**Four-wheel-drive robot chassis for teaching**

**Who and why**
- Schools, clubs and college labs need a sturdy indoor rolling base for lessons in driving, sensing and control. Plastic kits break when pupils lean on them.

**Use**
- Turns on the spot, with its payload, on smooth floors with grip up to 0.8.
- Payload 1 kg on top; at least 0.6 m/s unloaded.
- 45 minutes of stop-start driving per charge; dry rooms, 10 to 35 °C.
- Survives a hand leaning on any top surface (100 N) and a run into a wall or furniture (150 N).
- One switch, reached from above, cuts all drives.

**Limits**
- At most 230 mm long, 220 mm wide and 100 mm high, to fit our storage tray.
- At most 1.3 kg ready to drive, without payload.
- Ground clearance at least 9 mm everywhere.

**Must fit**
- 12 V drive electronics.
- Model-car wheels with a 12 mm hexagon and M4 centre screw.
- A standard servo on top at the front: body 40 × 20 mm, holes on 49.5 × 10 mm, 29 mm deep below its seat.
- Charging in place from an 18 to 24 V, 1 A adapter with a 5.5 × 2.1 mm plug.
- A planned cheaper version uses plastic 1:48 gearmotors: peg 11.5 mm from the shaft; two M3 holes 17.5 mm apart, 20.5 mm from the shaft. It should share our body.
- Many M3 mounting points on top and at both ends.
- ISO metric screws; a teacher reaches battery and electronics with one screwdriver.

**Volume and cost**
- 2,000 a year.
- Works cost at most €60 without cells, tooling spread over two years.

**Our shop**
- We assemble and test in house. Regular subcontractors cover machining, castings, plastics and rubber, printing, sheet and tube work, coatings, electronics and packaging.

**Design reasoning**

**What a turn on the spot demands**

1. **Load per wheel.** I allow 1.14 kg ready to drive, plus 1 kg payload: 2.14 × 9.81 / 4 = 5.25 N per wheel. A hand leaning on a corner puts almost 100 N on one wheel, and a chair leg can put the whole 150 N on one tyre.

2. **Skid steering.** Steered front wheels cannot turn the robot on the spot. Fixed wheels can, by running the two sides in opposite directions, but they scrub sideways. With a 144 mm wheelbase, a 174 mm track and 65 mm tyres, each wheel needs 0.8 × 5.25 × 144/174 × 32.5 = 113 N mm.

3. **Four gearmotors.** One motor per side with a belt would have to give 226 N mm. A bought 25 mm gearmotor is rated at about 120 N mm, so each wheel gets its own.

4. **Wheel size.** At 200 rpm, 65 mm tyres give π × 0.065 × 200/60 = 0.68 m/s. Above about 69 mm the turn exceeds the motor's rating. Below about 62 mm the lowest screw heads break the 9 mm clearance.

**Drive and overhung wheel**

5. **Torque chain.** Three 10:33 meshes give 35.9:1. The winding is estimated at 15 N mm per amp. At 65% efficiency that is 0.35 N m per amp, after 0.1 A idle current. Rated torque takes 0.44 A, and the 1.1 A driver limit gives 0.35 N m. The last mesh then carries 350 / 4.95 = 71 N. On a steel pinion tooth 4.4 mm wide, module 0.3, form factor about 0.2, that is roughly 270 MPa.

6. **Wheel on the motor shaft.** Separate axles and bearings would add parts in every corner. The 4 mm shaft is weakest where its flat begins, 14 mm from the wheel's mid-plane. A chair leg against one tyre gives 150 × 14 / 5.1 mm³ = 412 MPa, so the shaft must be hardened steel. In a turn the wheel loads the 8 mm bronze bush with about 33 N at its mouth: (5.25 × 24 + 4.2 × 32.5) / 8.

7. **Coupling.** A brass piece, 18 mm long, joins the shaft to the 12 mm hexagon. An M3 set screw bears on the flat and an M4 screw holds the wheel.

**A box sized by a servo and a battery**

8. **Height.** The servo needs 29 mm below the deck's top. The board's top lies 31.4 mm below it, on 6 mm standoffs, leaving 2.4 mm. This sets the body at 39 mm. The axle lies at mid-height, and a rail that is symmetrical front to rear serves both sides.

9. **Length.** Front and rear gearboxes leave 119 mm between them. A 52 mm board and a 61 mm holder for three 18650 cells fit with 6 mm to spare in total.

10. **Six sheet panels.** Floor, deck, two rails and two bumpers are 1.5 mm aluminium 5052-H32. A cast or moulded tub would need a large tool; the cost aim favours laser cutting and folding at 2,000 a year. Both rails are one part, as are both bumpers.

11. **Why not thin steel?** With 110 N at mid-span, the deck's moment between the flanges is 110 × 118 / 4 = 3,245 N mm. Its openings leave 56 mm of metal on the centreline: 56 × 1.5² / 6 = 21 mm³, so 155 MPa against a yield of about 195 MPa. Steel 0.8 mm thick would see about 540 MPa, and would still add about 170 g.

12. **Bumpers.** Over the 128 mm between screws, 150 N gives 4,800 N mm. A flat strip 39 mm high would reach about 330 MPa. The folded channel has about 190 mm³ at its pierced middle, so about 25 MPa.

13. **Shared body.** The rails also carry the plastic gearmotors' peg and screw holes.

**Wheels worth a mould**

14. At 8,000 a year, rims and tyres justify moulds: chromed ABS rims, and natural-rubber tyres over foam rings. The tyres clear the rails by 4 mm.

**Power, leads and the stop**

15. Three cells give 11.1 V. Four motors at the current limit plus logic draw 4 × 1.1 + 0.1 = 4.5 A, below the board's 5 A fuse and the pack's 6 A protection. Each motor has its own bridge; a side's two share their command.

16. A toggle and charging jack sit on a raised 2 mm plate at the rear. One throw powers the motors, the other connects the charger, which runs only with the cells at 0 to 40 °C.

17. The panel's six leads end in a 16.1 × 5 mm plug that passes a 32 × 5.5 mm deck slot. A slack loop lets the deck lift 100 mm. Front motor leads run over their motors, rear ones along the floor.

**Making**

- Floor, deck, switch plate: laser-cut, tumbled, powder coated.
- Rails and bumpers: the same plus folding; holes beside bends are drilled afterwards.
- Clinch nuts and floor standoffs: pressed into masked holes after coating.
- Couplings: sawn from hexagon bar, turned, cross-drilled, tapped.
- Rims: injection moulded with two slides. Tyres: compression moulded. Foam: cut from tube.
- Bought: gearmotors, switch, jack, battery holder, cells, connectors, pillars, screws. The board is etched and populated.

**Assembly and service**

1. Press standoffs into the floor and nuts into the rails; screw two gearmotors to each rail.
2. Screw the rails to the floor from below.
3. Fit holder and board; plug in motors and battery.
4. Fit two pillars to the rear bumper, then both bumpers.
5. Insert the cells and snap on the lid.
6. Build the switch panel onto the deck, connect its plug and close the deck.
7. Fit couplings, then the wheels.

For service, six screws from above and one plug release deck and switch panel together. A motor comes out once its wheel, its coupling, the deck and the bumper at its end are off.

**Check against the brief**

- Size: met, 209 × 200 × 86.5 mm of 230 × 220 × 100, over tyres and upright lever.
- Mass: met by estimate, 1.14 of 1.3 kg.
- Clearance: met, 10.6 mm under the screw heads, 13 mm under the floor.
- Speed: met at 12 V, 0.68 m/s against 0.6; at the pack's nominal 11.1 V, 0.63 m/s is only 5% over on an estimated motor and must be measured; below about 10.6 V it would be missed, so the controller must end the run there (not in the model yet), by the pack's voltage read between moves, since a hard turn pulls it down for a moment; the 45 minutes must be tested down to that voltage, and may take cells larger than 2 Ah.
- Turn with 1 kg: not yet shown. With the load centred, each wheel needs 113 of its rated 120 N mm, 6% to spare on estimates, so the supplier must confirm the rating. With the load at a corner of the deck, grip limits the nearest wheel to 0.8 × 11.7 × 32.5 = 304 N mm, below the 350 N mm peak. Such turns, and turns on a grip above about 0.85, exceed the rating and must be brief, which the controller has yet to enforce.
- 45 minutes: to be tested. Continuous rated torque would use (4 × 0.44 + 0.1) × 0.75 = 1.4 Ah, so I ask for 2 Ah cells.
- Hand load: to be tested. The deck reaches 155 MPa if its strips share the load; the narrow ones by the servo opening are the doubt. Ahead of the front cross slot only 10.5 mm of metal crosses the centreline; alone it would see about 830 MPa, so the opening needs a stiffening frame. The switch plate reaches 90 MPa.
- Wall and furniture: to be tested. The tyres stand 7 mm ahead of the bumper, so a flat wall, or a post at one side, loads the shafts; the bumper meets only what comes between the tyres. A leg at the tread's outer edge gives 150 × 24 / 5.1 = 706 MPa, so the shaft's yield strength must be specified.
- 12 V, wheel, servo and adapter fits: met; 11.1 V pack, 12 mm hexagon with M4 screw, opening 41 × 20.5 mm and 31.4 mm deep, jack for the 5.5 × 2.1 mm plug.
- 1:48 gearmotors: their holes are met; their room beside board and battery leads is to be tested.
- M3 mounting points: met; the deck alone has 24 free holes, and each bumper 20 in its face and slopes.
- Metric screws, one screwdriver: met; six M3 screws on top open the way.
- Switch: met, the toggle on top cuts all four motors. It is the only stop, and there is no holding brake.
- Room conditions: to be tested for heat; nothing is sealed.
- Cost: not costed; the €60 must be checked before release. Untooled panels, repeated parts and direct-mounted wheels serve it.
- Other weak spots: the deck slot has no grommet, only a tumbled and coated edge; chafing of its leads and bush wear are unproven until an endurance run. The controller stops a blocked motor after 2 s at the current limit. Each motor's resettable fuse is meant to stand behind this cut-off, but trips at 1 A, barely below the 1.1 A driver limit, and later in the cold: whether it opens on a blocked motor is to be tested at 10 °C, and whether it holds 0.44 A at 35 °C.

design.py (build123d, millimetres) builds the pieces and their assembly, and ends with product, the parts list, where each made piece names the folder of its shop programs. Its other words: bodies: what moves as one, the first standing still; joins: how the copies of a body hold; joints: a tree, each at 0 in the pose drawn; holds_by: the pair that keeps a setting, or hand, or load; stops: copies that meet at the end of a range; couples: gears, screws, belts and cables; rolls: how it runs on the floor; cables: drawn only; order: each copy with the way it comes from, and how far; show: about six seconds of the product at work; along: threaded on before the wire is fixed; in_place: wound, tied or threaded where it sits; carries: the load of its use; yearly: how many are made in a year; spec: the ratings, loads, sizes and flows of such a product; drives: what moves each axis; tools: tool points with their payload. Part 1 of 2:

FILE: design.py
"""Four-wheel skid-steer robot chassis. The axles lie along X, the front faces -Y, the robot's left is +X."""
from math import acos, atan2, cos, degrees, hypot, radians, sin, tan

from build123d import *


SIDES = (-1, 1)

# Running gear
TYRE_D, TYRE_W = 65, 26
TRACK, WHEELBASE = 174, 144
AXLE_Z = TYRE_D / 2
WHEEL_ANGLE = -5

# Body
BODY_L, BODY_W, BODY_H = 195, 140, 39
SHEET, BEND_R = 1.5, 1.5
FLOOR_Z, DECK_Z = AXLE_Z - BODY_H / 2, AXLE_Z + BODY_H / 2
PANEL_L, PANEL_CORNER_R, SEAM = 153, 0.8, 0.3
M3_HOLE, SCREW_HOLE = 3.4, 3.6  # ISO 273 medium and coarse; the coat takes 0.12 of each
M3_FINE_HOLE = 3.2  # ISO 273 fine
SCREW_X, PANEL_SCREW_Y, BUMPER_SCREW_Y = 64, 53.5, 80.5

# Bumper; its lower half repeats the upper
FACE_H, CHAMFER_ANGLE = 24, 35
CHAMFER_RISE = (BODY_H - FACE_H) / 2
CHAMFER_RUN = CHAMFER_RISE / tan(radians(CHAMFER_ANGLE))
CHAMFER_L = hypot(CHAMFER_RISE, CHAMFER_RUN)
BUMPER_DEPTH = (BODY_L - PANEL_L) / 2 - SEAM
LIP_PITCH, LIP_HOLES = 18, 7
CHAMFER_PITCH, CHAMFER_HOLES, CHAMFER_HOLE_AT = 15, 9, 7
ROSETTE_PCD, ROSETTE_HOLE, ROSETTE_X = 16.5, 2.5, 45
CENTRE_EYE, SIDE_EYE = 8, 5
DRIVER_NOTCH = 6.5  # passes a rear pillar's screw on its driver through the lower lip

# Side rail
RAIL_H = BODY_H - 2 * SHEET
FLANGE_W, FLANGE_L, FLANGE_CORNER_R = 11, 170, 1.5
RAIL_END_GAP, RELIEF_W, RELIEF_DEPTH, EAR_R = 0.5, 1.5, 1, 0.5
CLINCH_HOLE = 4.2
MOTOR_PILOT_HOLE, MOTOR_SCREW_PITCH = 7.4, 17
TT_PEG_AT, TT_PEG_HOLE, TT_SCREW_AT, TT_SCREW_PITCH = 11.5, 4, 20.5, 17.5  # seat for the 1:48 TT gearmotor
TT_WINDOW_AT, TT_WINDOW = 32, (5, 6)

# Deck
SLOT_W, CROSS_SLOT_W = 5, 5.5
LONG_SLOTS = ((33.5, 24.5, 53), (25, -44, 51))  # x, y, length
WIRE_SLOT_Y = 50
CROSS_SLOTS = ((-8.3, 36), (WIRE_SLOT_Y, 32))  # y, length
SERVO_Y, SERVO_OPENING, SERVO_HOLES, SERVO_HOLE = -44, (20.5, 41), (10, 49.5), 4.8  # standard-size servo
SERVO_SLIT_W, SERVO_SLIT_L = 1.5, 55
TRIANGLE_X, TRIANGLE_BASE_Y, TRIANGLE_TIP_Y, TRIANGLE_R = 21.3, 35.5, 14.5, 5
FRONT_PILLAR = (26.5, 57)
DECK_HOLE_PAIRS = ((55, 60), (55, -10.5), (55, -55), (55, -66.5), (43.5, -55), (43.5, -66.5), (42, -72), (26.5, 2), FRONT_PILLAR)
DECK_HOLES = ((-48, 48.5), (-42, 53), (-42, 6), (-42, 0.5), (-24.5, 17), (-24.5, 45), (48.5, 6), (48.5, 53))

# Switch panel
PILLAR_D, PILLAR_L = 6, 20
PLATE_W, PLATE_FRONT, PLATE_REAR, PLATE_T, PLATE_CORNER_R = 62, 53, 84.5, 2, 1
PLATE_Z = DECK_Z + PILLAR_L + PLATE_T
NOTCH_MOUTH, NOTCH_FLOOR, NOTCH_DEPTH = 29, 15, 6.5
PLATE_SLOT_Y, PLATE_SLOT = 61.5, (22, 3)
PILLARS = [(s * x, y) for x, y in (FRONT_PILLAR, (LIP_PITCH, BUMPER_SCREW_Y)) for s in SIDES]
SWITCH_AT, SWITCH_BUSH, SWITCH_BODY, SWITCH_TAG_PITCH = (-20, 69.5), 6, (12.5, 7.5), 4.7  # miniature toggle
SWITCH_BODY_TOP, LEVER_PIVOT, LEVER_L, LEVER_THROW = -3.2, 1.5, 11, 12
JACK_AT, JACK_THREAD, JACK_PROUD, JACK_TAG_PITCH = (15.5, 70), 8, 2.2, 6.2
JACK_BORE, JACK_DEPTH, JACK_PIN = 5.7, 10, 2  # for a 5.5 x 2.1 plug
JACK_FLANGE = (10, 1.5)
PANEL_HOLE_PLAY = 0.4
TAG_ROOT, TAG_L, TAG = -12, 2.5, (0.5, 1.8)

# 25GA-370 gearmotor
GEARBOX_D, GEARBOX_L, CAN_D, CAN_L = 25, 19, 24.4, 30.8
BUSH_D, BUSH_PROUD, SHAFT_D, SHAFT_PLAY, SHAFT_L, SHAFT_FLAT, FLAT_L = 7, 2.5, 4, 0.04, 14.5, 1.5, 10
MOTOR_FACE_X = BODY_W / 2 - SHEET
MOTOR_TAG_R, MOTOR_TAG_L, MOTOR_TAG_EYE = 9.5, 4, 1
CAN_ANGLE = 90  # the tags stand one above the other, clear of the servo bay
FRONT_PLATE, BACK_PLATE, GEARBOX_WALL, CASE_WALL, CAP_T = 4.5, 2.5, 0.5, 0.8, 2
MODULE, PINION, WHEEL, BACKLASH, GEAR_PIN, GEAR_HUB = 0.3, 10, 33, 0.04, 1.2, 2.2
GEAR_CENTRES = MODULE * (PINION + WHEEL) / 2
STAGE = WHEEL / PINION
FIRST_GEAR_ANGLE, SECOND_GEAR_ANGLE = -30, 30
MESH_Z, MESH_W = (-16.2, -13.7, -10.2), (2, 3, 4.4)
ROTOR_D, ROTOR_SHAFT, STACK_Z, STACK_L, MAGNET_L = 16.6, 2, -39, 14, 19
END_PLAY = 0.1

# Rim
RIM_D, SEAT_D, LIP_T, BEAD_W, RIB_D, BARREL_WALL = 53.5, 50.5, 1.2, 2.1, 52.6, 1.55
SPOKES, SPOKE_ROOT_W, SPOKE_TIP_W, SPOKE_DRAFT = 10, 4, 2.6, 4
HUB_D, HUB_FACE, HUB_BACK, SPOKE_BACK, SPOKE_CROWN = 17.4, 11, 7, 10, 12.3
RECESS_D, RECESS_FLOOR, M4_HOLE = 9, 6, 4.3
LUGS, LUG_PCD, LUG_D, LUG_DEPTH = 5, 13.2, 2.2, 6
HEX, HEX_PLAY, HEX_FLOOR, HEX_DEPTH = 12, 0.2, 3.5, 5  # 12 mm model-car wheel hexagon
DRAFT, HEX_DRAFT = 1, 0.6

# Tyre
TYRE_WALL, TREAD_W, CROWN, TREAD_DEPTH, GLUE_GAP = 2.4, 20, 0.3, 0.9, 0.03
STRAIGHT_GROOVE_Z, GROOVE_W = 7.2, 0.8
WAVES, WAVY_GROOVES = 12, ((-2.5, -1.2, 1.2), (1.3, 3.4, 0.9))  # from, to, width
SIPE_SLANT = 35
SIPES = ((-1, 5.5, 3.3, 13), (-1, 15.5, 3.3, 11.2), (-1, 25.5, 4.7, 11),
         (1, 8, 4.7, 11), (1, 18, 3.6, 11.2), (1, 28, 3.6, 13))  # side, angle in its wave, from, to
FOAM_W, FOAM_STRETCH = 16, 1.3

# Hex coupling
COUPLING_L, COUPLING_HEX_L, COUPLING_D, SET_SCREW_AT, LEAD_IN = 18, 6, 11, 5.5, 0.5
COUPLING_X = TRACK / 2 + HEX_FLOOR - COUPLING_L

# Battery; it stands on the floor's four rear holes, and its lid lies 13 below the deck's top
HOLDER_Y, HOLDER_HOLES = 28, (46, 52)
HOLDER, HOLDER_WALL, HOLDER_END = (77, 61, 23), 1.2, 2
CELL_D, CELL_L, CELL_PITCH, CELL_Z, CELL_SHIFT, CELL_CLIP = 18.4, 65, 19.5, 13.5, 3, 3.6  # 18650
CELL_BAY = 18.7  # takes the largest 18650
CELLS = ((-1, -1), (0, 1), (1, -1))  # place, way of the plus pole
HOLDER_PILLAR_L, HOLDER_BOSS_D, HOLDER_PILOT, HOLDER_SCREW_L = 3, 7, 4.5, 4
HOLDER_BOSS_H = HOLDER_PILLAR_L - SHEET + HOLDER_WALL
HOLDER_TAG_L, HOLDER_TAG_PITCH, HOLDER_TAG_Z = 3, 8, 11
BATTERY_LEADS = {-1: "red", 0: "black", 1: "blue"}  # by place, from the front: plus, minus, the cells' thermistor
LID_TAB, LID_BARB, LID_PEG, LID_PLAY = (1, 10, 9), (0.5, 1.5), 2.6, 0.2

# Driver board. A standard servo hangs to 29 below the deck's top; the board lies 31.4 below it and is bare there
BOARD, BOARD_T, BOARD_Y, BOARD_CORNER_R, BOARD_PILLAR_L = (100, 52), 1.6, -32, 2, 6
BOARD_Z = FLOOR_Z + BOARD_PILLAR_L
BOARD_HOLES = ((-9, 21), (19, 21), (-28, -21), (28, -21))
XH_PITCH, XH_HOLE, XH_H, XH_PLUG_TOP = 2.5, 1, 7, 9.5  # JST XH
VH_PITCH, VH_HOLE, VH_PLUG_TOP = 3.96, 1.7, 16.5  # JST VH
PTSM_PITCH, PTSM_HOLE, PTSM_BODY, PTSM_PLUG_TOP = 2.5, 1.1, (16.7, 5, 7.5), 16.5  # Phoenix PTSM
PTSM_PLUG = (16.1, 5)  # passes the deck's rear slot with its leads on
MOTOR_SOCKET_X, MOTOR_SOCKET_Y = {-1: 17, 1: 39}, -20.5
POWER_SOCKET_AT, PANEL_SOCKET_AT, PANEL_WAYS = (31, 20), (-20, 16), 6

# Wires
POWER_WIRE, POWER_BEND, MOTOR_WIRE, MOTOR_BEND = 1.8, 6.5, 1.5, 5.5
SLEEVE_D, SLEEVE_BORE, SLEEVE_ARC, SLEEVE_L = 2.9, 2.3, 70, 5
BEND_TOP = TAG_ROOT - 2
RUN_Z, TIE_AT, TIE_BORE = 45, (-9, 33), 4.6
HIGH_RUN_Z, LOW_RUN_Z, FLOOR_RUN_Z, LANE = 47.5, 37, 16.5, 2
LOOP_X, LOOP_Y = (-23.5, -37), -37  # the innermost lead of the panel's slack loop
PANEL_WIRES = ([((SWITCH_AT[0] + k * SWITCH_TAG_PITCH, SWITCH_AT[1]), -11.5 + k * 2.2) for k in (-1, 0, 1)]
               + [((JACK_AT[0] + s * JACK_TAG_PITCH / 2, JACK_AT[1]), 10 + s * 2.2) for s in SIDES])  # tag, x in the slot

UP = (Align.CENTER, Align.CENTER, Align.MIN)
DOWN = (Align.CENTER, Align.CENTER, Align.MAX)


def polar(r, angle):
    return r * cos(radians(angle)), r * sin(radians(angle))


def level(z):
    return Plane.XY.offset(z)


def corners_at(shape, *points):
    return [v for v in shape.vertices() if any(hypot(v.X - x, v.Y - y) < 1e-4 for x, y in points)]


# ---------------------------------------------------------------- body panels

def bumper_line(inset):
    """Corners (height, depth) of the bumper's upper half, inset from its outer skin."""
    lip_bend, face_bend = (inset * tan(radians(a / 2)) for a in (CHAMFER_ANGLE, 90 - CHAMFER_ANGLE))
    return [(FACE_H / 2 - face_bend, inset), (BODY_H / 2 - inset, CHAMFER_RUN + lip_bend), (BODY_H / 2 - inset, BUMPER_DEPTH)]


def bumper_face_holes():
    with BuildSketch() as holes:
        Circle(CENTRE_EYE / 2)
        with PolarLocations(ROSETTE_PCD / 2, 8):
            Circle(ROSETTE_HOLE / 2)
        with GridLocations(2 * LIP_PITCH, 0, 2, 1):
            Circle(M3_HOLE / 2)
        with GridLocations(2 * ROSETTE_X, 0, 2, 1):
            Circle(SIDE_EYE / 2)
            with PolarLocations(ROSETTE_PCD / 2, 4):
                Circle(ROSETTE_HOLE / 2)
    return holes.sketch


def bumper_lip_holes():
    with BuildSketch() as holes:
        with GridLocations(LIP_PITCH, 0, LIP_HOLES, 1):
            Circle(M3_HOLE / 2)
        with GridLocations(2 * SCREW_X, 0, 2, 1):
            Circle(SCREW_HOLE / 2)
    return holes.sketch


def bumper_notches():
    """In the lower lip, open toward +y."""
    with BuildSketch() as notches:
        with Locations(*[(x, DRIVER_NOTCH / 2) for x, _ in PILLARS[2:]]):
            SlotCenterToCenter(DRIVER_NOTCH, DRIVER_NOTCH, rotation=90)
    return notches.sketch


def make_bumper():
    """The face lies on z = 0, the lips point to +z; +y is up."""
    outer, inner = ([(-h, d) for h, d in half[::-1]] + half for half in (bumper_line(0), bumper_line(SHEET)))
    with BuildPart() as bumper:
        with BuildSketch(Plane.YZ) as section:
            Polygon(*outer, *inner[::-1], align=None)
            fillet(corners_at(section, *outer[1:-1]), BEND_R + SHEET)
            fillet(corners_at(section, *inner[1:-1]), BEND_R)
        extrude(amount=BODY_W / 2, both=True)
        extrude(bumper_face_holes(), amount=SHEET, mode=Mode.SUBTRACT)
        run, rise = polar(CHAMFER_HOLE_AT, CHAMFER_ANGLE)
        for s in SIDES:
            inward = (0, -s * cos(radians(CHAMFER_ANGLE)), sin(radians(CHAMFER_ANGLE)))
            with BuildSketch(Plane((0, s * (FACE_H / 2 + rise), run), (1, 0, 0), inward)):
                with GridLocations(CHAMFER_PITCH, 0, CHAMFER_HOLES, 1):
                    Circle(M3_HOLE / 2)
            extrude(amount=SHEET, mode=Mode.SUBTRACT)
        with BuildSketch(Plane.XZ):
            with Locations((0, BODY_L / 2 - BUMPER_SCREW_Y)):
                add(bumper_lip_holes())
        extrude(amount=BODY_H / 2, both=True, mode=Mode.SUBTRACT)
        with BuildSketch(Plane.XZ):
            with Locations((0, BODY_L / 2 - BUMPER_SCREW_Y)):
                add(bumper_notches())
        extrude(amount=BODY_H / 2, mode=Mode.SUBTRACT)
    return bumper.part


RAIL_FLAT = RAIL_H / 2 - SHEET - BEND_R
RAIL_NUTS = [s * y for y in (PANEL_SCREW_Y, BUMPER_SCREW_Y) for s in SIDES]


def rail_web():
    """The flat web between the bends, with an ear at each end that fills the bumper."""
    (face_h, face_d), *_ = bumper_line(SHEET + RAIL_END_GAP)
    end, relief = BODY_L / 2 - face_d, FLANGE_L / 2 + RELIEF_W
    ear = face_h + (end - relief) * tan(radians(CHAMFER_ANGLE))
    quarter = [(end, face_h), (relief, ear), (relief, RAIL_FLAT - RELIEF_DEPTH), (FLANGE_L / 2, RAIL_FLAT - RELIEF_DEPTH), (FLANGE_L / 2, RAIL_FLAT)]
    half = quarter + [(-x, y) for x, y in quarter[::-1]]
    with BuildSketch() as web:
        Polygon(*half, *[(-x, -y) for x, y in half], align=None)
        for (x, y), r in zip(quarter, (BEND_R, EAR_R, EAR_R, EAR_R)):
            fillet(corners_at(web, *[(a * x, b * y) for a in SIDES for b in SIDES]), r)
        with GridLocations(WHEELBASE, 0, 2, 1):
            Circle(MOTOR_PILOT_HOLE / 2, mode=Mode.SUBTRACT)
        with GridLocations(WHEELBASE, MOTOR_SCREW_PITCH, 2, 2):
            Circle(M3_HOLE / 2, mode=Mode.SUBTRACT)
        with GridLocations(WHEELBASE - 2 * TT_PEG_AT, 0, 2, 1):
            Circle(TT_PEG_HOLE / 2, mode=Mode.SUBTRACT)
        with GridLocations(WHEELBASE - 2 * TT_SCREW_AT, TT_SCREW_PITCH, 2, 2):
            Circle(M3_HOLE / 2, mode=Mode.SUBTRACT)
        with GridLocations(WHEELBASE - 2 * TT_WINDOW_AT, 0, 2, 1):
            RectangleRounded(*TT_WINDOW, PANEL_CORNER_R, mode=Mode.SUBTRACT)
    return web.sketch


def make_side_rail():
    """The web's outer face lies on z = 0, the flanges point to +z."""
    top = RAIL_H / 2
    with BuildPart() as rail:
        extrude(rail_web(), amount=SHEET)
        with BuildSketch(Plane.YZ) as flanges:
            with Locations((0, FLANGE_W / 2)):
                Rectangle(RAIL_H, FLANGE_W)
            fillet(corners_at(flanges, (top, 0), (-top, 0)), BEND_R + SHEET)
            with Locations((0, SHEET + FLANGE_W)):
                RectangleRounded(RAIL_H - 2 * SHEET, 2 * FLANGE_W, BEND_R, mode=Mode.SUBTRACT)
            Rectangle(2 * RAIL_FLAT, 2 * FLANGE_W, mode=Mode.SUBTRACT)
        extrude(amount=FLANGE_L / 2, both=True)
        fillet(rail.edges().filter_by(Axis.Y).group_by(Axis.Z)[-1], FLANGE_CORNER_R)
        with BuildSketch(Plane.XZ):
            with Locations(*[(y, BODY_W / 2 - SCREW_X) for y in RAIL_NUTS]):
                Circle(CLINCH_HOLE / 2)
        extrude(amount=top, both=True, mode=Mode.SUBTRACT)
    return rail.part


def panel_blank():
    with BuildSketch() as blank:
        RectangleRounded(BODY_W, PANEL_L, PANEL_CORNER_R)
        with GridLocations(2 * SCREW_X, 2 * PANEL_SCREW_Y, 2, 2):
            Circle(SCREW_HOLE / 2, mode=Mode.SUBTRACT)
    return blank.sketch


def make_deck():
    with BuildPart() as deck:
        extrude(panel_blank(), amount=SHEET)
        with BuildSketch():
            Polygon((0, TRIANGLE_TIP_Y), (TRIANGLE_X, TRIANGLE_BASE_Y), (-TRIANGLE_X, TRIANGLE_BASE_Y), align=None)
            offset(amount=TRIANGLE_R)
            for x, y, length in LONG_SLOTS:
                with Locations((-x, y), (x, y)):
                    SlotOverall(length, SLOT_W, rotation=90)
            for y, length in CROSS_SLOTS:
                with Locations((0, y)):
                    SlotOverall(length, CROSS_SLOT_W)
            with Locations((0, SERVO_Y)):
                Rectangle(*SERVO_OPENING)
                SlotOverall(SERVO_SLIT_L, SERVO_SLIT_W, rotation=90)
                with GridLocations(*SERVO_HOLES, 2, 2):
                    Circle(SERVO_HOLE / 2)
        extrude(amount=SHEET, mode=Mode.SUBTRACT)
        with Locations(*DECK_HOLES, *[(s * x, y) for x, y in DECK_HOLE_PAIRS for s in SIDES]):
            Hole(M3_HOLE / 2)
    return deck.part


HOLDER_SCREWS = [(a * HOLDER_HOLES[0] / 2, HOLDER_Y + b * HOLDER_HOLES[1] / 2) for a in SIDES for b in SIDES]
BOARD_SCREWS = [(x, BOARD_Y + y) for x, y in BOARD_HOLES]


def make_floor():
    with BuildPart() as floor:
        extrude(panel_blank(), amount=SHEET)
        with Locations(*HOLDER_SCREWS, *BOARD_SCREWS):
            Hole(CLINCH_HOLE / 2)  # for standoffs that lie flush underneath
    return floor.part


PLATE_Y = (PLATE_FRONT + PLATE_REAR) / 2


def make_switch_plate():
    rear = PLATE_REAR - PLATE_Y
    with BuildPart() as plate:
        with BuildSketch() as outline:
            Rectangle(PLATE_W, 2 * rear)
            Polygon((-NOTCH_MOUTH / 2, rear), (-NOTCH_FLOOR / 2, rear - NOTCH_DEPTH), (NOTCH_FLOOR / 2, rear - NOTCH_DEPTH),
                    (NOTCH_MOUTH / 2, rear), align=None, mode=Mode.SUBTRACT)
            fillet(outline.vertices(), PLATE_CORNER_R)
            with Locations((0, PLATE_SLOT_Y - PLATE_Y)):
                SlotOverall(*PLATE_SLOT, mode=Mode.SUBTRACT)
        extrude(amount=PLATE_T)
        with Locations((0, -PLATE_Y)):
            with Locations(*PILLARS):
                Hole(SCREW_HOLE / 2)
            with Locations(SWITCH_AT):
                Hole((SWITCH_BUSH + PANEL_HOLE_PLAY) / 2)
            with Locations(JACK_AT):
                Hole((JACK_THREAD + PANEL_HOLE_PLAY) / 2)
    return plate.part


# ---------------------------------------------------------------- wheel; the axle is Z, the outer face +z

RIM_FACE = TYRE_W / 2
BEAD_OUT = RIM_FACE - LIP_T
BEAD_IN = BEAD_OUT - BEAD_W
BARREL_R = SEAT_D / 2 - BARREL_WALL
HEX_MOUTH = HEX_FLOOR - HEX_DEPTH


def barrel_r(z):
    """The barrel's inside, which is drafted both ways from the back of the spokes."""
    return BARREL_R - (RIM_FACE - SPOKE_BACK) * tan(radians(DRAFT)) + abs(z - SPOKE_BACK) * tan(radians(DRAFT))


def hub_r(z):
    return HUB_D / 2 - abs(z - HUB_BACK) * tan(radians(DRAFT))


def make_rim():
    root, tip = (hub_r(HUB_BACK), HUB_BACK), (barrel_r(SPOKE_BACK), SPOKE_BACK)
    inner, outer = root[0] - 1, SEAT_D / 2 - LEAD_IN
    seat = [(RIM_D / 2, RIM_FACE), (RIM_D / 2, BEAD_OUT), (SEAT_D / 2, BEAD_OUT), (SEAT_D / 2, BEAD_IN),
            (RIB_D / 2, BEAD_IN), (RIB_D / 2, BEAD_IN - LIP_T), (SEAT_D / 2, BEAD_IN - LIP_T)]
    with BuildPart() as rim:
        # Spokes: drafted blades, trimmed to a dished profile
        with BuildSketch(level(HUB_BACK - 1)):
            with PolarLocations(0, SPOKES, start_angle=90):
                Polygon((inner - 2, -SPOKE_ROOT_W / 2), (outer + 2, -SPOKE_TIP_W / 2), (outer + 2, SPOKE_TIP_W / 2), (inner - 2, SPOKE_ROOT_W / 2), align=None)
            Circle(inner - LEAD_IN, mode=Mode.SUBTRACT)
        extrude(amount=RIM_FACE - HUB_BACK + 1, taper=SPOKE_DRAFT)
        with BuildSketch(Plane.XZ):
            with BuildLine():
                Polyline((root[0], HUB_FACE), (inner, HUB_FACE), (inner, HUB_BACK), root, tip, (outer, SPOKE_BACK), (outer, SPOKE_CROWN))
                ThreePointArc((outer, SPOKE_CROWN), ((root[0] + outer) / 2, SPOKE_CROWN), (root[0], HUB_FACE))
            make_face()
        revolve(axis=Axis.Z, mode=Mode.INTERSECT)
        # Barrel with its two bead grooves, and the hub
        with BuildSketch(Plane.XZ) as barrel:
            Polygon(*[(r, -z) for r, z in seat], *seat[::-1], (BARREL_R, RIM_FACE), tip, (barrel_r(-RIM_FACE), -RIM_FACE), align=None)
            fillet(corners_at(barrel, seat[0], (BARREL_R, RIM_FACE)), 0.5)
            Polygon((M4_HOLE / 2, HEX_MOUTH), (hub_r(HEX_MOUTH), HEX_MOUTH), root, (hub_r(HUB_FACE), HUB_FACE),
                    (RECESS_D / 2, HUB_FACE), (RECESS_D / 2 - 0.1, RECESS_FLOOR), (M4_HOLE / 2, RECESS_FLOOR), align=None)
        revolve(axis=Axis.Z)
        # Dummy lug holes
        with BuildSketch(level(HUB_FACE)):
            with PolarLocations(LUG_PCD / 2, LUGS, start_angle=90 + 180 / SPOKES):
                Circle(LUG_D / 2)
        extrude(amount=-LUG_DEPTH, taper=DRAFT, mode=Mode.SUBTRACT)
        # Hexagon socket with its lead-in
        with BuildSketch(level(HEX_MOUTH)):
            RegularPolygon((HEX + HEX_PLAY) / 2 + HEX_DEPTH * tan(radians(HEX_DRAFT)), 6, major_radius=False)
        extrude(amount=HEX_DEPTH, taper=HEX_DRAFT, mode=Mode.SUBTRACT)
        chamfer(rim.edges().filter_by(GeomType.LINE).filter_by_position(Axis.Z, HEX_MOUTH - 0.01, HEX_MOUTH + 0.01), 0.3)
    return rim.part


def tyre_inside():
    """The inner skin's upper half, from the bead to the tread."""
    return [(SEAT_D / 2 + GLUE_GAP, BEAD_IN + GLUE_GAP), (RIM_D / 2, BEAD_IN + GLUE_GAP), (RIM_D / 2 + 1.5, RIM_FACE - TYRE_WALL),
            (TYRE_D / 2 - TYRE_WALL, BEAD_IN - 0.5)]


def make_tyre():
    r, floor = TYRE_D / 2, TYRE_D / 2 - TREAD_DEPTH - CROWN / 2
    lip, heel, inside = RIM_D / 2 + GLUE_GAP, BEAD_OUT - GLUE_GAP, tyre_inside()
    wave = 360 / WAVES
    with BuildPart() as tyre:
        with BuildSketch(Plane.XZ):
            with BuildLine():
                for s in SIDES:
                    Polyline((inside[-1][0], 0), *[(a, s * z) for a, z in inside[::-1]], (inside[0][0], s * heel), (lip, s * heel), (lip, s * (RIM_FACE - 0.6)))
                    ThreePointArc((lip, s * (RIM_FACE - 0.6)), (r - 3.7, s * RIM_FACE), (r - 1.7, s * (RIM_FACE - 0.6)))
                    ThreePointArc((r - 1.7, s * (RIM_FACE - 0.6)), (r - 0.7, s * (RIM_FACE - 1.6)), (r - CROWN, s * TREAD_W / 2))
                ThreePointArc((r - CROWN, -TREAD_W / 2), (r, 0), (r - CROWN, TREAD_W / 2))
            make_face()
            with Locations(*[(floor + 1, s * STRAIGHT_GROOVE_Z) for s in SIDES]):
                Rectangle(2, GROOVE_W, mode=Mode.SUBTRACT)
        revolve(axis=Axis.Z)
        # Two zigzag grooves round the middle
        for start, end, width in WAVY_GROOVES:
            for half in (0, 180):
                for k in range(2 * WAVES + 1):
                    with BuildSketch(Plane.XZ.rotated((0, 0, half + k * wave / 4))):
                        with Locations((floor + 1.1, start + (end - start) * (0, 0.5, 1, 0.5)[k % 4])):
                            Rectangle(2, width)
                loft(ruled=True, mode=Mode.SUBTRACT)
        # Slanted sipes in three lengths
        for side, angle, start, end in SIPES:
            planes = [Plane(polar(floor - 0.1, a), (0, 0, side), polar(1, a)) for a in (angle + k * wave for k in range(WAVES))]
            with BuildSketch(*planes):
                with Locations(((start + end) / 2, side * ((start + end) / 2 - STRAIGHT_GROOVE_Z) * tan(radians(SIPE_SLANT)))):
                    SlotCenterToCenter((end - start) / cos(radians(SIPE_SLANT)), GROOVE_W, rotation=side * SIPE_SLANT)
            extrude(amount=2, mode=Mode.SUBTRACT)
    return tyre.part


FOAM_D, FOAM_BORE = TYRE_D - 2 * TYRE_WALL, SEAT_D - FOAM_STRETCH


def make_foam_insert():
    with BuildPart() as foam:
        Cylinder(FOAM_D / 2, FOAM_W)
        Hole(FOAM_BORE / 2)
    return foam.part


HEX_END_D = HEX - 0.4


def make_hex_coupling():
    """The shaft enters at z = 0; the far end of the bore is tapped M4."""
    neck, corner = COUPLING_L - COUPLING_HEX_L, HEX / 2 + 1.2
    with BuildPart() as coupling:
        with BuildSketch():
            RegularPolygon(HEX / 2, 6, major_radius=False)
        extrude(amount=COUPLING_L)
        with BuildSketch(Plane.XZ):
            Polygon((SHAFT_D / 2 + 0.3, 0), (COUPLING_D / 2 - LEAD_IN, 0), (COUPLING_D / 2, LEAD_IN), (COUPLING_D / 2, neck - (corner - COUPLING_D / 2)),
                    (corner, neck), (corner, COUPLING_L - (corner - HEX_END_D / 2) * tan(radians(30))), (HEX_END_D / 2, COUPLING_L),
                    (SHAFT_D / 2 + 0.3, COUPLING_L), (SHAFT_D / 2, COUPLING_L - 0.3), (SHAFT_D / 2, 0.3), align=None)
        revolve(axis=Axis.Z, mode=Mode.INTERSECT)
        with Locations(Plane((0, 0, SET_SCREW_AT), z_dir=(1, 0, 0))):
            Cylinder(1.5, HEX, align=UP, mode=Mode.SUBTRACT)
    return coupling.part


# ---------------------------------------------------------------- bought gearmotor; its face is z = 0, the shaft points to +z

CAN_END = -GEARBOX_L - CAN_L
GEAR_ROOM = (-GEARBOX_L + BACK_PLATE, -FRONT_PLATE)


def gear_outline(teeth):
    """An involute spur gear of 20 degrees with one tooth on +x."""
    pitch_r = MODULE * teeth / 2
    base_r, tip_r, root_r = pitch_r * cos(radians(20)), pitch_r + MODULE, pitch_r - 1.25 * MODULE

    def half_angle(r):
        roll = acos(min(base_r / r, 1))
        return 90 / teeth + degrees(tan(radians(20)) - radians(20) - tan(roll) + roll - BACKLASH / 2 / pitch_r)

    with BuildSketch() as gear:
        with BuildLine():
            for at in (360 * k / teeth for k in range(teeth)):
                rising, falling = ([polar(r, at + s * half_angle(r)) for r in (root_r, pitch_r, tip_r)] for s in SIDES)
                ThreePointArc(*rising)
                Line(rising[-1], falling[-1])
                ThreePointArc(*falling)
                Line(falling[0], polar(root_r, at + 360 / teeth - half_angle(root_r)))
        make_face()
    return gear.sketch


def make_gearbox_case():
    with BuildPart() as case:
        Cylinder(GEARBOX_D / 2, GEARBOX_L, align=DOWN)
        chamfer(case.edges().filter_by(GeomType.CIRCLE), 0.3)
        with Locations((0, 0, GEAR_ROOM[1])):
            Cylinder(GEARBOX_D / 2 - GEARBOX_WALL, GEAR_ROOM[1] - GEAR_ROOM[0], align=DOWN, mode=Mode.SUBTRACT)
            with Locations(*[polar(GEAR_CENTRES, a) for a in (FIRST_GEAR_ANGLE, SECOND_GEAR_ANGLE)]):
                Cylinder(GEAR_PIN / 2, GEAR_ROOM[1] - GEAR_ROOM[0], align=DOWN)
        Hole(BUSH_D / 2, FRONT_PLATE)
        with GridLocations(0, MOTOR_SCREW_PITCH, 1, 2):
            Hole(1.5, FRONT_PLATE)
        with Locations((0, 0, -GEARBOX_L)):
            Hole(3, BACK_PLATE)
    return case.part


def make_output_bush():
    with BuildPart() as bush:
        with Locations((0, 0, BUSH_PROUD)):
            Cylinder(BUSH_D / 2, BUSH_PROUD + FRONT_PLATE + 1, align=DOWN)
        chamfer(bush.edges().sort_by(Axis.Z)[-1], 0.3)
        Hole(SHAFT_D / 2)
    return bush.part


def make_output_shaft():
    """With its wheel and the clip that holds it in the bush."""
    r = (SHAFT_D - SHAFT_PLAY) / 2
    with BuildPart() as shaft:
        with Locations((0, 0, MESH_Z[2])):
            Cylinder(r, SHAFT_L - MESH_Z[2], align=UP)
        chamfer(shaft.edges().sort_by(Axis.Z)[-1], 0.3)
        with Locations((SHAFT_FLAT + r, 0, SHAFT_L)):
            Box(2 * r, 2 * r, FLAT_L, align=DOWN, mode=Mode.SUBTRACT)
        with Locations((0, 0, BUSH_PROUD + END_PLAY)):
            Cylinder(3, 0.5, align=UP)
        with Locations((0, 0, MESH_Z[2])):
            Cylinder(3, -FRONT_PLATE - 1 - END_PLAY - MESH_Z[2], align=UP)
        extrude(level(MESH_Z[2]) * gear_outline(WHEEL), amount=MESH_W[2])
    return shaft.part


def make_compound_gear(stage):
    with BuildPart() as gear:
        with Locations((0, 0, GEAR_ROOM[0] + END_PLAY)):
            Cylinder(GEAR_HUB / 2, GEAR_ROOM[1] - GEAR_ROOM[0] - 2 * END_PLAY, align=UP)
        extrude(level(MESH_Z[stage]) * gear_outline(WHEEL), amount=MESH_W[stage])
        extrude(level(MESH_Z[stage]) * gear_outline(PINION), amount=MESH_Z[stage + 1] + MESH_W[stage + 1] - MESH_Z[stage])
        Hole((GEAR_PIN + SHAFT_PLAY) / 2)
    return gear.part


def make_first_gear():
    return make_compound_gear(0)


def make_second_gear():
    return make_compound_gear(1)


def make_motor_can():
    with BuildPart() as can:
        with Locations((0, 0, -GEARBOX_L)):
            Cylinder(CAN_D / 2, CAN_L, align=DOWN)
            fillet(can.edges().sort_by(Axis.Z)[-1], 0.8)
            Cylinder(3, BACK_PLATE - 0.5, align=UP)
        with Locations((0, 0, CAN_END)):
            Cylinder(CAN_D / 2 - CASE_WALL, CAN_L - CASE_WALL, align=UP, mode=Mode.SUBTRACT)
            with PolarLocations(CAN_D / 2, 4, start_angle=45):
                Box(2 * CASE_WALL + 0.4, 2.5, 0.8, align=UP, mode=Mode.SUBTRACT)
        Hole((ROTOR_SHAFT + SHAFT_PLAY) / 2)
    return can.part


def make_motor_magnet():
    with BuildPart() as magnet:
        with BuildSketch(Plane.XZ):
            with Locations((ROTOR_D / 2 + 0.4, STACK_Z + STACK_L / 2)):
                Rectangle(CAN_D / 2 - CASE_WALL - ROTOR_D / 2 - 0.4, MAGNET_L, align=(Align.MIN, Align.CENTER))
        revolve(axis=Axis.Z, revolution_arc=130)
    return magnet.part


def make_motor_cap():
    """With the rear bearing, two brushes and two solder tags."""
    with BuildPart() as cap:
        with Locations((0, 0, CAN_END)):
            Cylinder(CAN_D / 2 - CASE_WALL, CAP_T, align=UP)
            Cylinder(3.2, 1.8, align=DOWN)
            fillet(cap.edges().sort_by(Axis.Z)[0], 0.7)
            with GridLocations(2 * MOTOR_TAG_R, 0, 2, 1):
                Box(*TAG, MOTOR_TAG_L, align=DOWN)
            with GridLocations(0, 13, 1, 2):
                Hole(0.8, 1)
        with BuildSketch(Plane.YZ):
            with Locations((0, CAN_END - MOTOR_TAG_L + MOTOR_TAG_EYE)):
                Circle(MOTOR_TAG_EYE / 2)
        extrude(amount=CAN_D / 2, both=True, mode=Mode.SUBTRACT)
        with Locations((0, 0, CAN_END + CAP_T)):
            with GridLocations(8.1, 0, 2, 1):
                Box(4, 1.6, 3.5, align=UP)
            Cylinder((ROTOR_SHAFT + SHAFT_PLAY) / 2, CAP_T + 1.2, align=DOWN, mode=Mode.SUBTRACT)
    return cap.part


def make_rotor():
    """Shaft, three-pole stack with its windings, commutator and pinion."""
    with BuildPart() as rotor:
        with BuildSketch(level(STACK_Z)):
            Circle(ROTOR_D / 2)
            with PolarLocations(ROTOR_D / 2, 3, start_angle=60):
                Rectangle(8, 1.6, mode=Mode.SUBTRACT)
        extrude(amount=STACK_L)
        with BuildSketch(level(STACK_Z - 3)):
            with PolarLocations(4.2, 3):
                RectangleRounded(4, 6, 1)
        extrude(amount=STACK_L + 6)
        with Locations((0, 0, CAN_END - 1)):
            Cylinder(ROTOR_SHAFT / 2, MESH_Z[0] - CAN_END + 1, align=UP)
        with Locations((0, 0, CAN_END + CAP_T + END_PLAY)):
            Cylinder(2, CAN_L - CAP_T - CASE_WALL - 2 * END_PLAY, align=UP)
        extrude(level(MESH_Z[0]) * gear_outline(PINION), amount=MESH_W[0])
    return rotor.part


# ---------------------------------------------------------------- bought switch and jack; the panel's face is z = 0

def make_switch_body():
    with BuildPart() as body:
        with Locations((0, 0, TAG_ROOT)):
            Box(*SWITCH_BODY, SWITCH_BODY_TOP - TAG_ROOT, align=UP)
            fillet(body.edges().filter_by(Axis.Z), 0.5)
            with GridLocations(SWITCH_TAG_PITCH, 0, 3, 1):
                Box(*TAG, TAG_L, align=DOWN)
    return body.part


def make_switch_bush():
    """The threaded bush with the frame that is crimped round the body."""
    mouth, length, width = 1.7, *SWITCH_BODY
    with BuildPart() as bush:
        with Locations((0, 0, SWITCH_BODY_TOP)):
            Box(length, width + 0.6, 0.4, align=UP)
            with GridLocations(0, width + 0.3, 1, 2):
                Box(length - 5, 0.3, SWITCH_BODY_TOP - TAG_ROOT - 1, align=DOWN)
            Cylinder(width / 2, -PLATE_T - SWITCH_BODY_TOP, align=UP)
            Cylinder(SWITCH_BUSH / 2, LEVER_PIVOT + mouth - SWITCH_BODY_TOP, align=UP)
        with Locations((0, 0, LEVER_PIVOT)):
            Sphere(1.8, mode=Mode.SUBTRACT)
            Cylinder(mouth * tan(radians(LEVER_THROW)) + 1 / cos(radians(LEVER_THROW)), mouth, align=UP, mode=Mode.SUBTRACT)
    return bush.part


def make_switch_lever():
    with BuildPart() as lever:
        with BuildSketch(Plane.XZ):
            with BuildLine():
                neck = (1, (1.75 ** 2 - 1) ** 0.5)
                ThreePointArc((0, -1.75), (1.75, 0), neck)
                Polyline(neck, (1, 2.5), (1.2, LEVER_L - 1.2))
                RadiusArc((1.2, LEVER_L - 1.2), (0, LEVER_L), -1.2)
                Line((0, LEVER_L), (0, -1.75))
            make_face()
        revolve(axis=Axis.Z)
    return lever.part


def make_panel_nut(thread, flats, height):
    with BuildPart() as nut:
        with BuildSketch():
            RegularPolygon(flats / 2, 6, major_radius=False)
        extrude(amount=height)
        with BuildSketch(Plane.XZ):
            Polygon((thread / 2, 0), (flats / 2, 0), (flats / 2 + 1, 0.6), (flats / 2 + 1, height - 0.6), (flats / 2, height), (thread / 2, height), align=None)
        revolve(axis=Axis.Z, mode=Mode.INTERSECT)
    return nut.part


SWITCH_NUT, JACK_NUT = (8, 1.8), (10, 2)
JACK_SEAT = -PLATE_T - JACK_FLANGE[1]


def make_jack_barrel():
    """It comes up through the plate; its nut lies on top."""
    with BuildPart() as barrel:
        with Locations((0, 0, JACK_SEAT)):
            Cylinder(JACK_FLANGE[0] / 2, JACK_FLANGE[1], align=UP)
            Cylinder(JACK_THREAD / 2, JACK_PROUD - JACK_SEAT, align=UP)
        chamfer(barrel.edges().sort_by(Axis.Z)[-1], 0.3)
        Hole(JACK_BORE / 2)
    return barrel.part


def make_jack_insert():
    with BuildPart() as insert:
        with Locations((0, 0, TAG_ROOT)):
            Cylinder(3.7, JACK_SEAT - TAG_ROOT, align=UP)
            with GridLocations(JACK_TAG_PITCH, 0, 2, 1):
                Box(*TAG, TAG_L, align=DOWN)
        with Locations((0, 0, JACK_PROUD)):
            Hole(JACK_BORE / 2, JACK_DEPTH)
        with Locations((0, 0, TAG_ROOT)):
            Cylinder(JACK_PIN / 2, -TAG_ROOT, align=UP)
    return insert.part


# ---------------------------------------------------------------- battery, board and wiring

def make_battery_holder():
    length, width, height = HOLDER
    room = length - 2 * HOLDER_END
    with BuildPart() as holder:
        Box(*HOLDER, align=UP)
        fillet(holder.edges().filter_by(Axis.Z), 1.5)
        with Locations((0, 0, HOLDER_WALL)):
            Box(room, width - 2 * HOLDER_WALL, height, align=UP, mode=Mode.SUBTRACT)
        # Finger notches, cradles that clip over the cells, and bosses that sit over the floor's standoffs
        with Locations((0, 0, height / 2)):
            Box(18, width, height, align=UP, mode=Mode.SUBTRACT)
        with GridLocations(30, 0, 2, 1):
            Box(6, width, CELL_Z + CELL_CLIP, align=UP)
        with GridLocations(*HOLDER_HOLES, 2, 2):
            Cylinder(HOLDER_BOSS_D / 2, HOLDER_BOSS_H, align=UP)
            Hole(HOLDER_PILOT / 2, HOLDER_PILLAR_L - SHEET)
            Hole(M3_FINE_HOLE / 2, HOLDER_BOSS_H)
        # A groove in each end for the lid's barb
        with Locations(*[(s * length / 2, 0, height - LID_TAB[2] + LID_BARB[1]) for s in SIDES]):
            Box(2 * LID_BARB[0] + LID_PLAY, LID_TAB[1] + 2 * LID_PLAY, LID_BARB[1] + LID_PLAY, align=DOWN, mode=Mode.SUBTRACT)
        with BuildSketch(Plane.YZ):
            with Locations((0, CELL_Z + (CELL_BAY - CELL_D) / 2)):
                with GridLocations(CELL_PITCH, 0, 3, 1):
                    Circle(CELL_BAY / 2)
        extrude(amount=room / 2, both=True, mode=Mode.SUBTRACT)
        # A button and a conical spring for each cell, and the pack's three tags
        for k, way in CELLS:
            with Locations(Plane((way * room / 2, k * CELL_PITCH, CELL_Z), z_dir=(-way, 0, 0))):
                Cylinder(2.5, (room - CELL_L) / 2 - CELL_SHIFT, align=UP)
            with Locations(Plane((-way * room / 2, k * CELL_PITCH, CELL_Z), z_dir=(way, 0, 0))):
                Cone(4, 2.5, (room - CELL_L) / 2 + CELL_SHIFT, align=UP)
        with Locations(*[((length + HOLDER_TAG_L) / 2, k * HOLDER_TAG_PITCH, HOLDER_TAG_Z) for k in BATTERY_LEADS]):
            Box(HOLDER_TAG_L, *TAG)
    return holder.part


def make_battery_lid():
    """Its underside is z = 0; four pegs find the holder's corners, and a barbed tab catches at each end."""
    (length, width, _), (tab_t, tab_w, tab_l), (barb, barb_h) = HOLDER, LID_TAB, LID_BARB
    end = length / 2
    with BuildPart() as lid:
        Box(length, width, HOLDER_WALL, align=UP)
        fillet(lid.edges().filter_by(Axis.Z), 1.5)
        with GridLocations(length - 2 * (HOLDER_END + LID_PLAY) - LID_PEG, width - 2 * (HOLDER_WALL + LID_PLAY) - LID_PEG, 2, 2):
            Box(LID_PEG, LID_PEG, LID_PEG, align=DOWN)
        chamfer(lid.edges().group_by(Axis.Z)[0], LEAD_IN)
        with BuildSketch(Plane.XZ):
            Polygon((end, HOLDER_WALL), (end, barb_h - tab_l), (end - barb, barb_h - tab_l), (end + barb, -tab_l), (end + tab_t, -tab_l),
                    (end + tab_t, HOLDER_WALL), align=None)
            mirror(about=Plane.YZ)
        extrude(amount=tab_w / 2, both=True)
    return lid.part


def make_cell():
    with BuildPart() as cell:
        Cylinder(CELL_D / 2, CELL_L - 1.2, align=UP)
        chamfer(cell.edges().filter_by(GeomType.CIRCLE), 0.4)
        Cylinder(3.3, CELL_L, align=UP)
    return cell.part


WHEELS = {"front right": (-1, -1), "front left": (1, -1), "rear right": (-1, 1), "rear left": (1, 1)}  # side, end
MOTOR_SOCKETS = [(side * MOTOR_SOCKET_X[end], MOTOR_SOCKET_Y) for side, end in WHEELS.values()]
PANEL_PINS = [(k - (PANEL_WAYS - 1) / 2) * PTSM_PITCH for k in range(PANEL_WAYS)]


def make_driver_board():
    with BuildPart() as board:
        with BuildSketch():
            RectangleRounded(*BOARD, BOARD_CORNER_R)
        extrude(amount=BOARD_T)
        with Locations(*BOARD_HOLES):
            Hole(M3_FINE_HOLE / 2)
        with Locations(*MOTOR_SOCKETS):
            with GridLocations(XH_PITCH, 0, 2, 1):
                Hole(XH_HOLE / 2)
        with Locations(POWER_SOCKET_AT):
            with GridLocations(VH_PITCH, 0, len(BATTERY_LEADS), 1):
                Hole(VH_HOLE / 2)
        with Locations(PANEL_SOCKET_AT):
            with GridLocations(0, PTSM_PITCH, 1, PANEL_WAYS):
                Hole(PTSM_HOLE / 2)
    return board.part


XH_BODY, XH_ROOM, XH_OFFSET, XH_FLOOR, XH_PIN = (7.4, 5.8), (5.8, 4.2), -0.5, 1.5, 0.7
VH_WAFER, VH_OFFSET, VH_PIN, VH_POST, VH_LOCK = (11.8, 6.8, 3.2), -1.4, 1.2, 7.7, (9, 1, 9.4)
PTSM_ROOM, PTSM_FLOOR, PTSM_PIN, PTSM_KEY = (15.3, 3.6), 1.5, 0.6, (1, 0.6)


def make_motor_socket():
    with BuildPart() as socket:
        with Locations((0, XH_OFFSET)):
            Box(*XH_BODY, XH_H, align=UP)
        with Locations((0, XH_OFFSET, XH_FLOOR)):
            Box(*XH_ROOM, XH_H, align=UP, mode=Mode.SUBTRACT)
        with Locations((0, XH_OFFSET + XH_ROOM[1] / 2, XH_FLOOR + 1)):
            Box(1.6, 2, XH_H, align=UP, mode=Mode.SUBTRACT)
        with Locations(*[(s * XH_PITCH / 2, 0, -3.4) for s in SIDES]):
            Cylinder(XH_HOLE / 2 - 0.05, 3.4, align=UP)
            Cylinder(XH_PIN / 2, 9.4, align=UP)
    return socket.part


def make_motor_plug():
    with BuildPart() as plug:
        with Locations((0, XH_OFFSET, XH_FLOOR)):
            Box(*XH_ROOM, XH_PLUG_TOP - XH_FLOOR, align=UP)
        chamfer(plug.edges().group_by(Axis.Z)[0], 0.3)
        with Locations((0, XH_OFFSET, XH_PLUG_TOP)):
            Box(XH_BODY[0], XH_ROOM[1], 1, align=DOWN)
        with Locations((0, XH_OFFSET + XH_ROOM[1] / 2, XH_FLOOR + 1.5)):
            Box(1.4, 1.4, XH_H - 2, align=UP)
        with GridLocations(XH_PITCH, 0, 2, 1):
            Cylinder(XH_PIN / 2, XH_H, align=UP, mode=Mode.SUBTRACT)
    return plug.part


VH_BACK = VH_OFFSET + VH_WAFER[1] / 2


def make_power_socket():
    """Top entry; the wall behind the posts keys the plug and takes its latch."""
    with BuildPart() as socket:
        with Locations((0, VH_OFFSET)):
            Box(*VH_WAFER, align=UP)
        with Locations((0, VH_BACK + VH_LOCK[1] / 2)):
            Box(*VH_LOCK, align=UP)
        with GridLocations(VH_PITCH, 0, len(BATTERY_LEADS), 1):
            Cylinder(VH_HOLE / 2 - 0.05, 3.7, align=DOWN)
            Cylinder(VH_PIN / 2, VH_WAFER[2] + VH_POST, align=UP)
    return socket.part


def make_power_plug():
    """It stands on the wafer and covers the posts."""
    width, depth, seat = VH_WAFER
    with BuildPart() as plug:
        with Locations((0, VH_OFFSET, seat)):
            Box(width, depth, VH_PLUG_TOP - seat, align=UP)
        chamfer(plug.edges().group_by(Axis.Z)[0], 0.3)
        with Locations((0, VH_BACK + 1.5, VH_LOCK[2] + 0.3)):
            Box(VH_LOCK[0], 3, 5, align=UP)
        with GridLocations(VH_PITCH, 0, len(BATTERY_LEADS), 1):
            Cylinder(VH_PIN / 2, seat + VH_POST + 0.5, align=UP, mode=Mode.SUBTRACT)
    return plug.part


def make_panel_socket():
    """Top entry, shrouded, with a key rib inside."""
    with BuildPart() as socket:
        Box(*PTSM_BODY, align=UP)
        with Locations((0, 0, PTSM_FLOOR)):
            Box(*PTSM_ROOM, PTSM_BODY[2], align=UP, mode=Mode.SUBTRACT)
        with Locations((0, (PTSM_ROOM[1] - PTSM_KEY[1]) / 2)):
            Box(*PTSM_KEY, PTSM_BODY[2], align=UP)
        with Locations(*[(x, 0) for x in PANEL_PINS]):
            Cylinder(PTSM_HOLE / 2 - 0.05, 2.1, align=DOWN)
            Cylinder(PTSM_PIN / 2, PTSM_BODY[2] - 1, align=UP)
    return socket.part


def make_panel_plug():
    mouth = PTSM_BODY[2]
    with BuildPart() as plug:
        with Locations((0, 0, PTSM_FLOOR)):
            Box(*PTSM_ROOM, mouth - PTSM_FLOOR, align=UP)
        chamfer(plug.edges().group_by(Axis.Z)[0], 0.3)
        with Locations((0, PTSM_ROOM[1] / 2)):
            Box(PTSM_KEY[0] + 0.2, 2 * PTSM_KEY[1] + 0.2, mouth, align=UP, mode=Mode.SUBTRACT)
        with Locations(*[(x, 0) for x in PANEL_PINS]):
            Cylinder(PTSM_PIN / 2, mouth, align=UP, mode=Mode.SUBTRACT)
        with Locations((0, 0, mouth)):
            Box(*PTSM_PLUG, PTSM_PLUG_TOP - mouth, align=UP)
    return plug.part


def make_bent_sleeve():
    """Heat-shrink over a panel tag; it bends toward +x with its wire."""
    lead = TAG_ROOT - BEND_TOP
    with BuildPart() as sleeve:
        with BuildSketch() as section:
            Circle(SLEEVE_D / 2)
            Circle(SLEEVE_BORE / 2, mode=Mode.SUBTRACT)
        extrude(amount=lead)
        revolve(section.sketch, Axis((POWER_BEND, 0, 0), (0, -1, 0)), SLEEVE_ARC)
    return sleeve.part


def make_straight_sleeve():
    with BuildPart() as sleeve:
        Cylinder(SLEEVE_D / 2 - 0.2, SLEEVE_L, align=DOWN)
        Hole(TAG[1] / 2 + 0.05)
    return sleeve.part


def make_cable_tie():
    with BuildPart() as tie:
        Cylinder(TIE_BORE / 2 + 0.8, 2.5)
        with Locations((-TIE_BORE / 2 - 1.5, 0)):
            Box(3, 3.5, 4)
        Hole(TIE_BORE / 2)
    return tie.part


# ---------------------------------------------------------------- standard fasteners

def make_pan_screw(d, length):
    """ISO 7045."""
    head_d, head_h = {3: (5.6, 2.4), 4: (8, 3.1)}[d]
    with BuildPart() as screw:
        with BuildSketch(Plane.XZ):
            with BuildLine():
                Polyline((0, head_h), (0, -length), (0.4 * d, -length), (d / 2, 0.1 * d - length), (d / 2, 0), (head_d / 2, 0), (head_d / 2, 0.45 * head_h))
                ThreePointArc((head_d / 2, 0.45 * head_h), (0.36 * head_d, 0.82 * head_h), (0.15 * head_d, head_h))
                Line((0.15 * head_d, head_h), (0, head_h))
            make_face()
        revolve(axis=Axis.Z)
        for plane in (Plane.XZ, Plane.YZ):
            with BuildSketch(plane):
                Polygon((-0.1 * d, 0.3 * head_h), (0.1 * d, 0.3 * head_h), (0.55 * d, head_h), (-0.55 * d, head_h), align=None)
            extrude(amount=0.12 * d, both=True, mode=Mode.SUBTRACT)
    return screw.part


SET_SCREW_L = 4

def make_set_screw():
    """ISO 4026 M3."""
    with BuildPart() as screw:
        Cylinder(1.5, SET_SCREW_L, align=DOWN)
        chamfer(screw.edges().sort_by(Axis.Z)[0], 0.35)
        with BuildSketch():
            RegularPolygon(0.75, 6, major_radius=False)
        extrude(amount=-1.5, mode=Mode.SUBTRACT)
    return screw.part


def make_clinch_nut():
    with BuildPart() as nut:
        Cylinder(3.15, 1.5, align=UP)
        Cylinder(CLINCH_HOLE / 2, 0.9, align=DOWN)
        Hole(1.5)
    return nut.part


def make_standoff(length):
    """Self-clinching, M3; z = 0 is the sheet's far face."""
    with BuildPart() as standoff:
        Cylinder(CLINCH_HOLE / 2, length, align=UP)
        Hole(1.5)
    return standoff.part


def make_pillar(length):
    with BuildPart() as pillar:
        Cylinder(PILLAR_D / 2, length, align=UP)
        chamfer(pillar.edges().filter_by(GeomType.CIRCLE), 0.3)
        Hole(1.5)
    return pillar.part


# ---------------------------------------------------------------- places

def frame(origin, x_dir, z_dir):
    return Location(Plane(origin, x_dir, z_dir))


def on_axle(x, turn=0):
    """A frame on each axle at x from the middle, with +z outward."""
    return [frame((side * x, end * WHEELBASE / 2, AXLE_Z), (0, side, 0), (side, 0, 0)) * Rot(0, 0, turn) for side, end in WHEELS.values()]


def meshed(angle, toward):
    """The angle of a pinion that lies toward that direction from a wheel standing at angle."""
    return toward + 180 + 180 / PINION + (toward - angle) * STAGE


def on_skin(points, z, way):
    return [frame((x, y, z), (1, 0, 0), (0, 0, way)) for x, y in points]


SECOND_GEAR_TURN = meshed(WHEEL_ANGLE, SECOND_GEAR_ANGLE)
FIRST_GEAR_TURN = meshed(SECOND_GEAR_TURN, -90)
ROTOR_TURN = meshed(FIRST_GEAR_TURN, FIRST_GEAR_ANGLE + 180)
MOTORS, CANS = on_axle(MOTOR_FACE_X), on_axle(MOTOR_FACE_X, CAN_ANGLE)
FIRST_GEARS = [m * Pos(*polar(GEAR_CENTRES, FIRST_GEAR_ANGLE)) * Rot(0, 0, FIRST_GEAR_TURN) for m in MOTORS]
SECOND_GEARS = [m * Pos(*polar(GEAR_CENTRES, SECOND_GEAR_ANGLE)) * Rot(0, 0, SECOND_GEAR_TURN) for m in MOTORS]
COUPLINGS = on_axle(COUPLING_X, WHEEL_ANGLE)
RIMS = on_axle(TRACK / 2, WHEEL_ANGLE)
TYRES = [frame(rim.position, (0, 1, 0), (1, 0, 0)) for rim in RIMS]
BODY_SCREWS = [(s * SCREW_X, y) for y in RAIL_NUTS for s in SIDES]  # four in deck or floor, two in each bumper
SWITCH, JACK = Pos(*SWITCH_AT, PLATE_Z), Pos(*JACK_AT, PLATE_Z)
BOARD_TOP = Pos(0, BOARD_Y, BOARD_Z + BOARD_T)
SOCKETS = [BOARD_TOP * Pos(x, y) for x, y in MOTOR_SOCKETS]
POWER_SOCKET, PANEL_SOCKET = BOARD_TOP * Pos(*POWER_SOCKET_AT) * Rot(0, 0, 180), BOARD_TOP * Pos(*PANEL_SOCKET_AT) * Rot(0, 0, 90)
HOLDER_Z = FLOOR_Z + SHEET
HOLDER_TAGS = {k: (HOLDER[0] / 2, HOLDER_Y + k * HOLDER_TAG_PITCH, HOLDER_Z + HOLDER_TAG_Z) for k in BATTERY_LEADS}  # plus in front
SLOT_BEND_Y = WIRE_SLOT_Y + 2

if __name__ == "__main__":
    side_rail, bumper, deck, floor, switch_plate = make_side_rail(), make_bumper(), make_deck(), make_floor(), make_switch_plate()
    rim, tyre, foam_insert, hex_coupling = make_rim(), make_tyre(), make_foam_insert(), make_hex_coupling()
    gearbox_case, output_bush, output_shaft = make_gearbox_case(), make_output_bush(), make_output_shaft()
    first_gear, second_gear = make_first_gear(), make_second_gear()
    motor_can, motor_magnet, motor_cap, rotor = make_motor_can(), make_motor_magnet(), make_motor_cap(), make_rotor()
    motor_socket, motor_plug, cell = make_motor_socket(), make_motor_plug(), make_cell()
    bent_sleeve, straight_sleeve = make_bent_sleeve(), make_straight_sleeve()
    body_screw, short_screw, wheel_screw = make_pan_screw(3, 6), make_pan_screw(3, 5), make_pan_screw(4, 8)
    long_screw, holder_screw = make_pan_screw(3, 8), make_pan_screw(3, HOLDER_SCREW_L)
    set_screw, clinch_nut = make_set_screw(), make_clinch_nut()
    panel_pillar, board_pillar, holder_pillar = make_pillar(PILLAR_L), make_standoff(BOARD_PILLAR_L), make_standoff(HOLDER_PILLAR_L)
    assembly = Compound(children=[
        Pos(0, 0, FLOOR_Z) * floor,  # Floor-1
        *[frame((s * BODY_W / 2, 0, AXLE_Z), (0, -s, 0), (-s, 0, 0)) * side_rail for s in SIDES],  # Side rail
        *[frame((0, s * BODY_L / 2, AXLE_Z), (s, 0, 0), (0, -s, 0)) * bumper for s in SIDES],  # Bumper
        Pos(0, 0, DECK_Z - SHEET) * deck,  # Deck-1
        *[p * clinch_nut for p in on_skin(BODY_SCREWS, DECK_Z - 2 * SHEET, -1) + on_skin(BODY_SCREWS, FLOOR_Z + 2 * SHEET, 1)],  # Clinch nut
        *[p * body_screw for p in on_skin(BODY_SCREWS, DECK_Z, 1) + on_skin(BODY_SCREWS, FLOOR_Z, -1)],  # Body screw
        *[m * gearbox_case for m in MOTORS],  # Gearbox case
        *[m * output_bush for m in MOTORS],  # Output bush
        *[m * Rot(0, 0, WHEEL_ANGLE) * output_shaft for m in MOTORS],  # Output shaft
        *[p * second_gear for p in SECOND_GEARS],  # Second gear
        *[p * first_gear for p in FIRST_GEARS],  # First gear
        *[m * Rot(0, 0, ROTOR_TURN) * rotor for m in MOTORS],  # Rotor
        *[m * motor_can for m in CANS],  # Motor can
        *[m * Rot(0, 0, a) * motor_magnet for m in CANS for a in (25, 205)],  # Motor magnet
        *[m * motor_cap for m in CANS],  # Motor cap
        *[m * Pos(0, s * MOTOR_SCREW_PITCH / 2, SHEET) * short_screw for m in MOTORS for s in SIDES],  # Motor screw
        *[m * Pos(s * MOTOR_TAG_R, 0, CAN_END) * straight_sleeve for m in CANS for s in SIDES],  # Motor sleeve
        *[p * hex_coupling for p in COUPLINGS],  # Hex coupling
        *[p * Pos(SHAFT_FLAT + SET_SCREW_L, 0, SET_SCREW_AT) * Rot(0, 90, 0) * set_screw for p in COUPLINGS],  # Set screw
        *[p * rim for p in RIMS],  # Rim
        *[p * tyre for p in TYRES],  # Tyre
        *[p * foam_insert for p in TYRES],  # Foam insert
        *[p * Pos(0, 0, RECESS_FLOOR) * wheel_screw for p in RIMS],  # Wheel screw
        *[Pos(x, y, DECK_Z) * panel_pillar for x, y in PILLARS],  # Panel pillar
        *[p * long_screw for p in on_skin(PILLARS, DECK_Z - SHEET, -1) + on_skin(PILLARS, PLATE_Z, 1)],  # Pillar screw
        Pos(0, PLATE_Y, PLATE_Z - PLATE_T) * switch_plate,  # Switch plate-1
        SWITCH * make_switch_body(),  # Switch body-1
        SWITCH * make_switch_bush(),  # Switch bush-1
        SWITCH * Pos(0, 0, LEVER_PIVOT) * Rot(0, LEVER_THROW, 0) * make_switch_lever(),  # Switch lever-1
        SWITCH * make_panel_nut(SWITCH_BUSH, *SWITCH_NUT),  # Switch nut-1
        JACK * make_jack_barrel(),  # Jack barrel-1
        JACK * make_jack_insert(),  # Jack insert-1
        JACK * make_panel_nut(JACK_THREAD, *JACK_NUT),  # Jack nut-1
        *[Pos(x, y, PLATE_Z + BEND_TOP) * Rot(0, 0, degrees(atan2(SLOT_BEND_Y - y, to - x))) * bent_sleeve for (x, y), to in PANEL_WIRES],  # Panel sleeve
        Pos(*TIE_AT, RUN_Z) * Rot(90, 0, 0) * make_cable_tie(),  # Cable tie-1
        *[Pos(x, y, FLOOR_Z) * holder_pillar for x, y in HOLDER_SCREWS],  # Holder pillar
        Pos(0, HOLDER_Y, HOLDER_Z) * make_battery_holder(),  # Battery holder-1
        *[p * holder_screw for p in on_skin(HOLDER_SCREWS, HOLDER_Z + HOLDER_BOSS_H, 1)],  # Holder screw
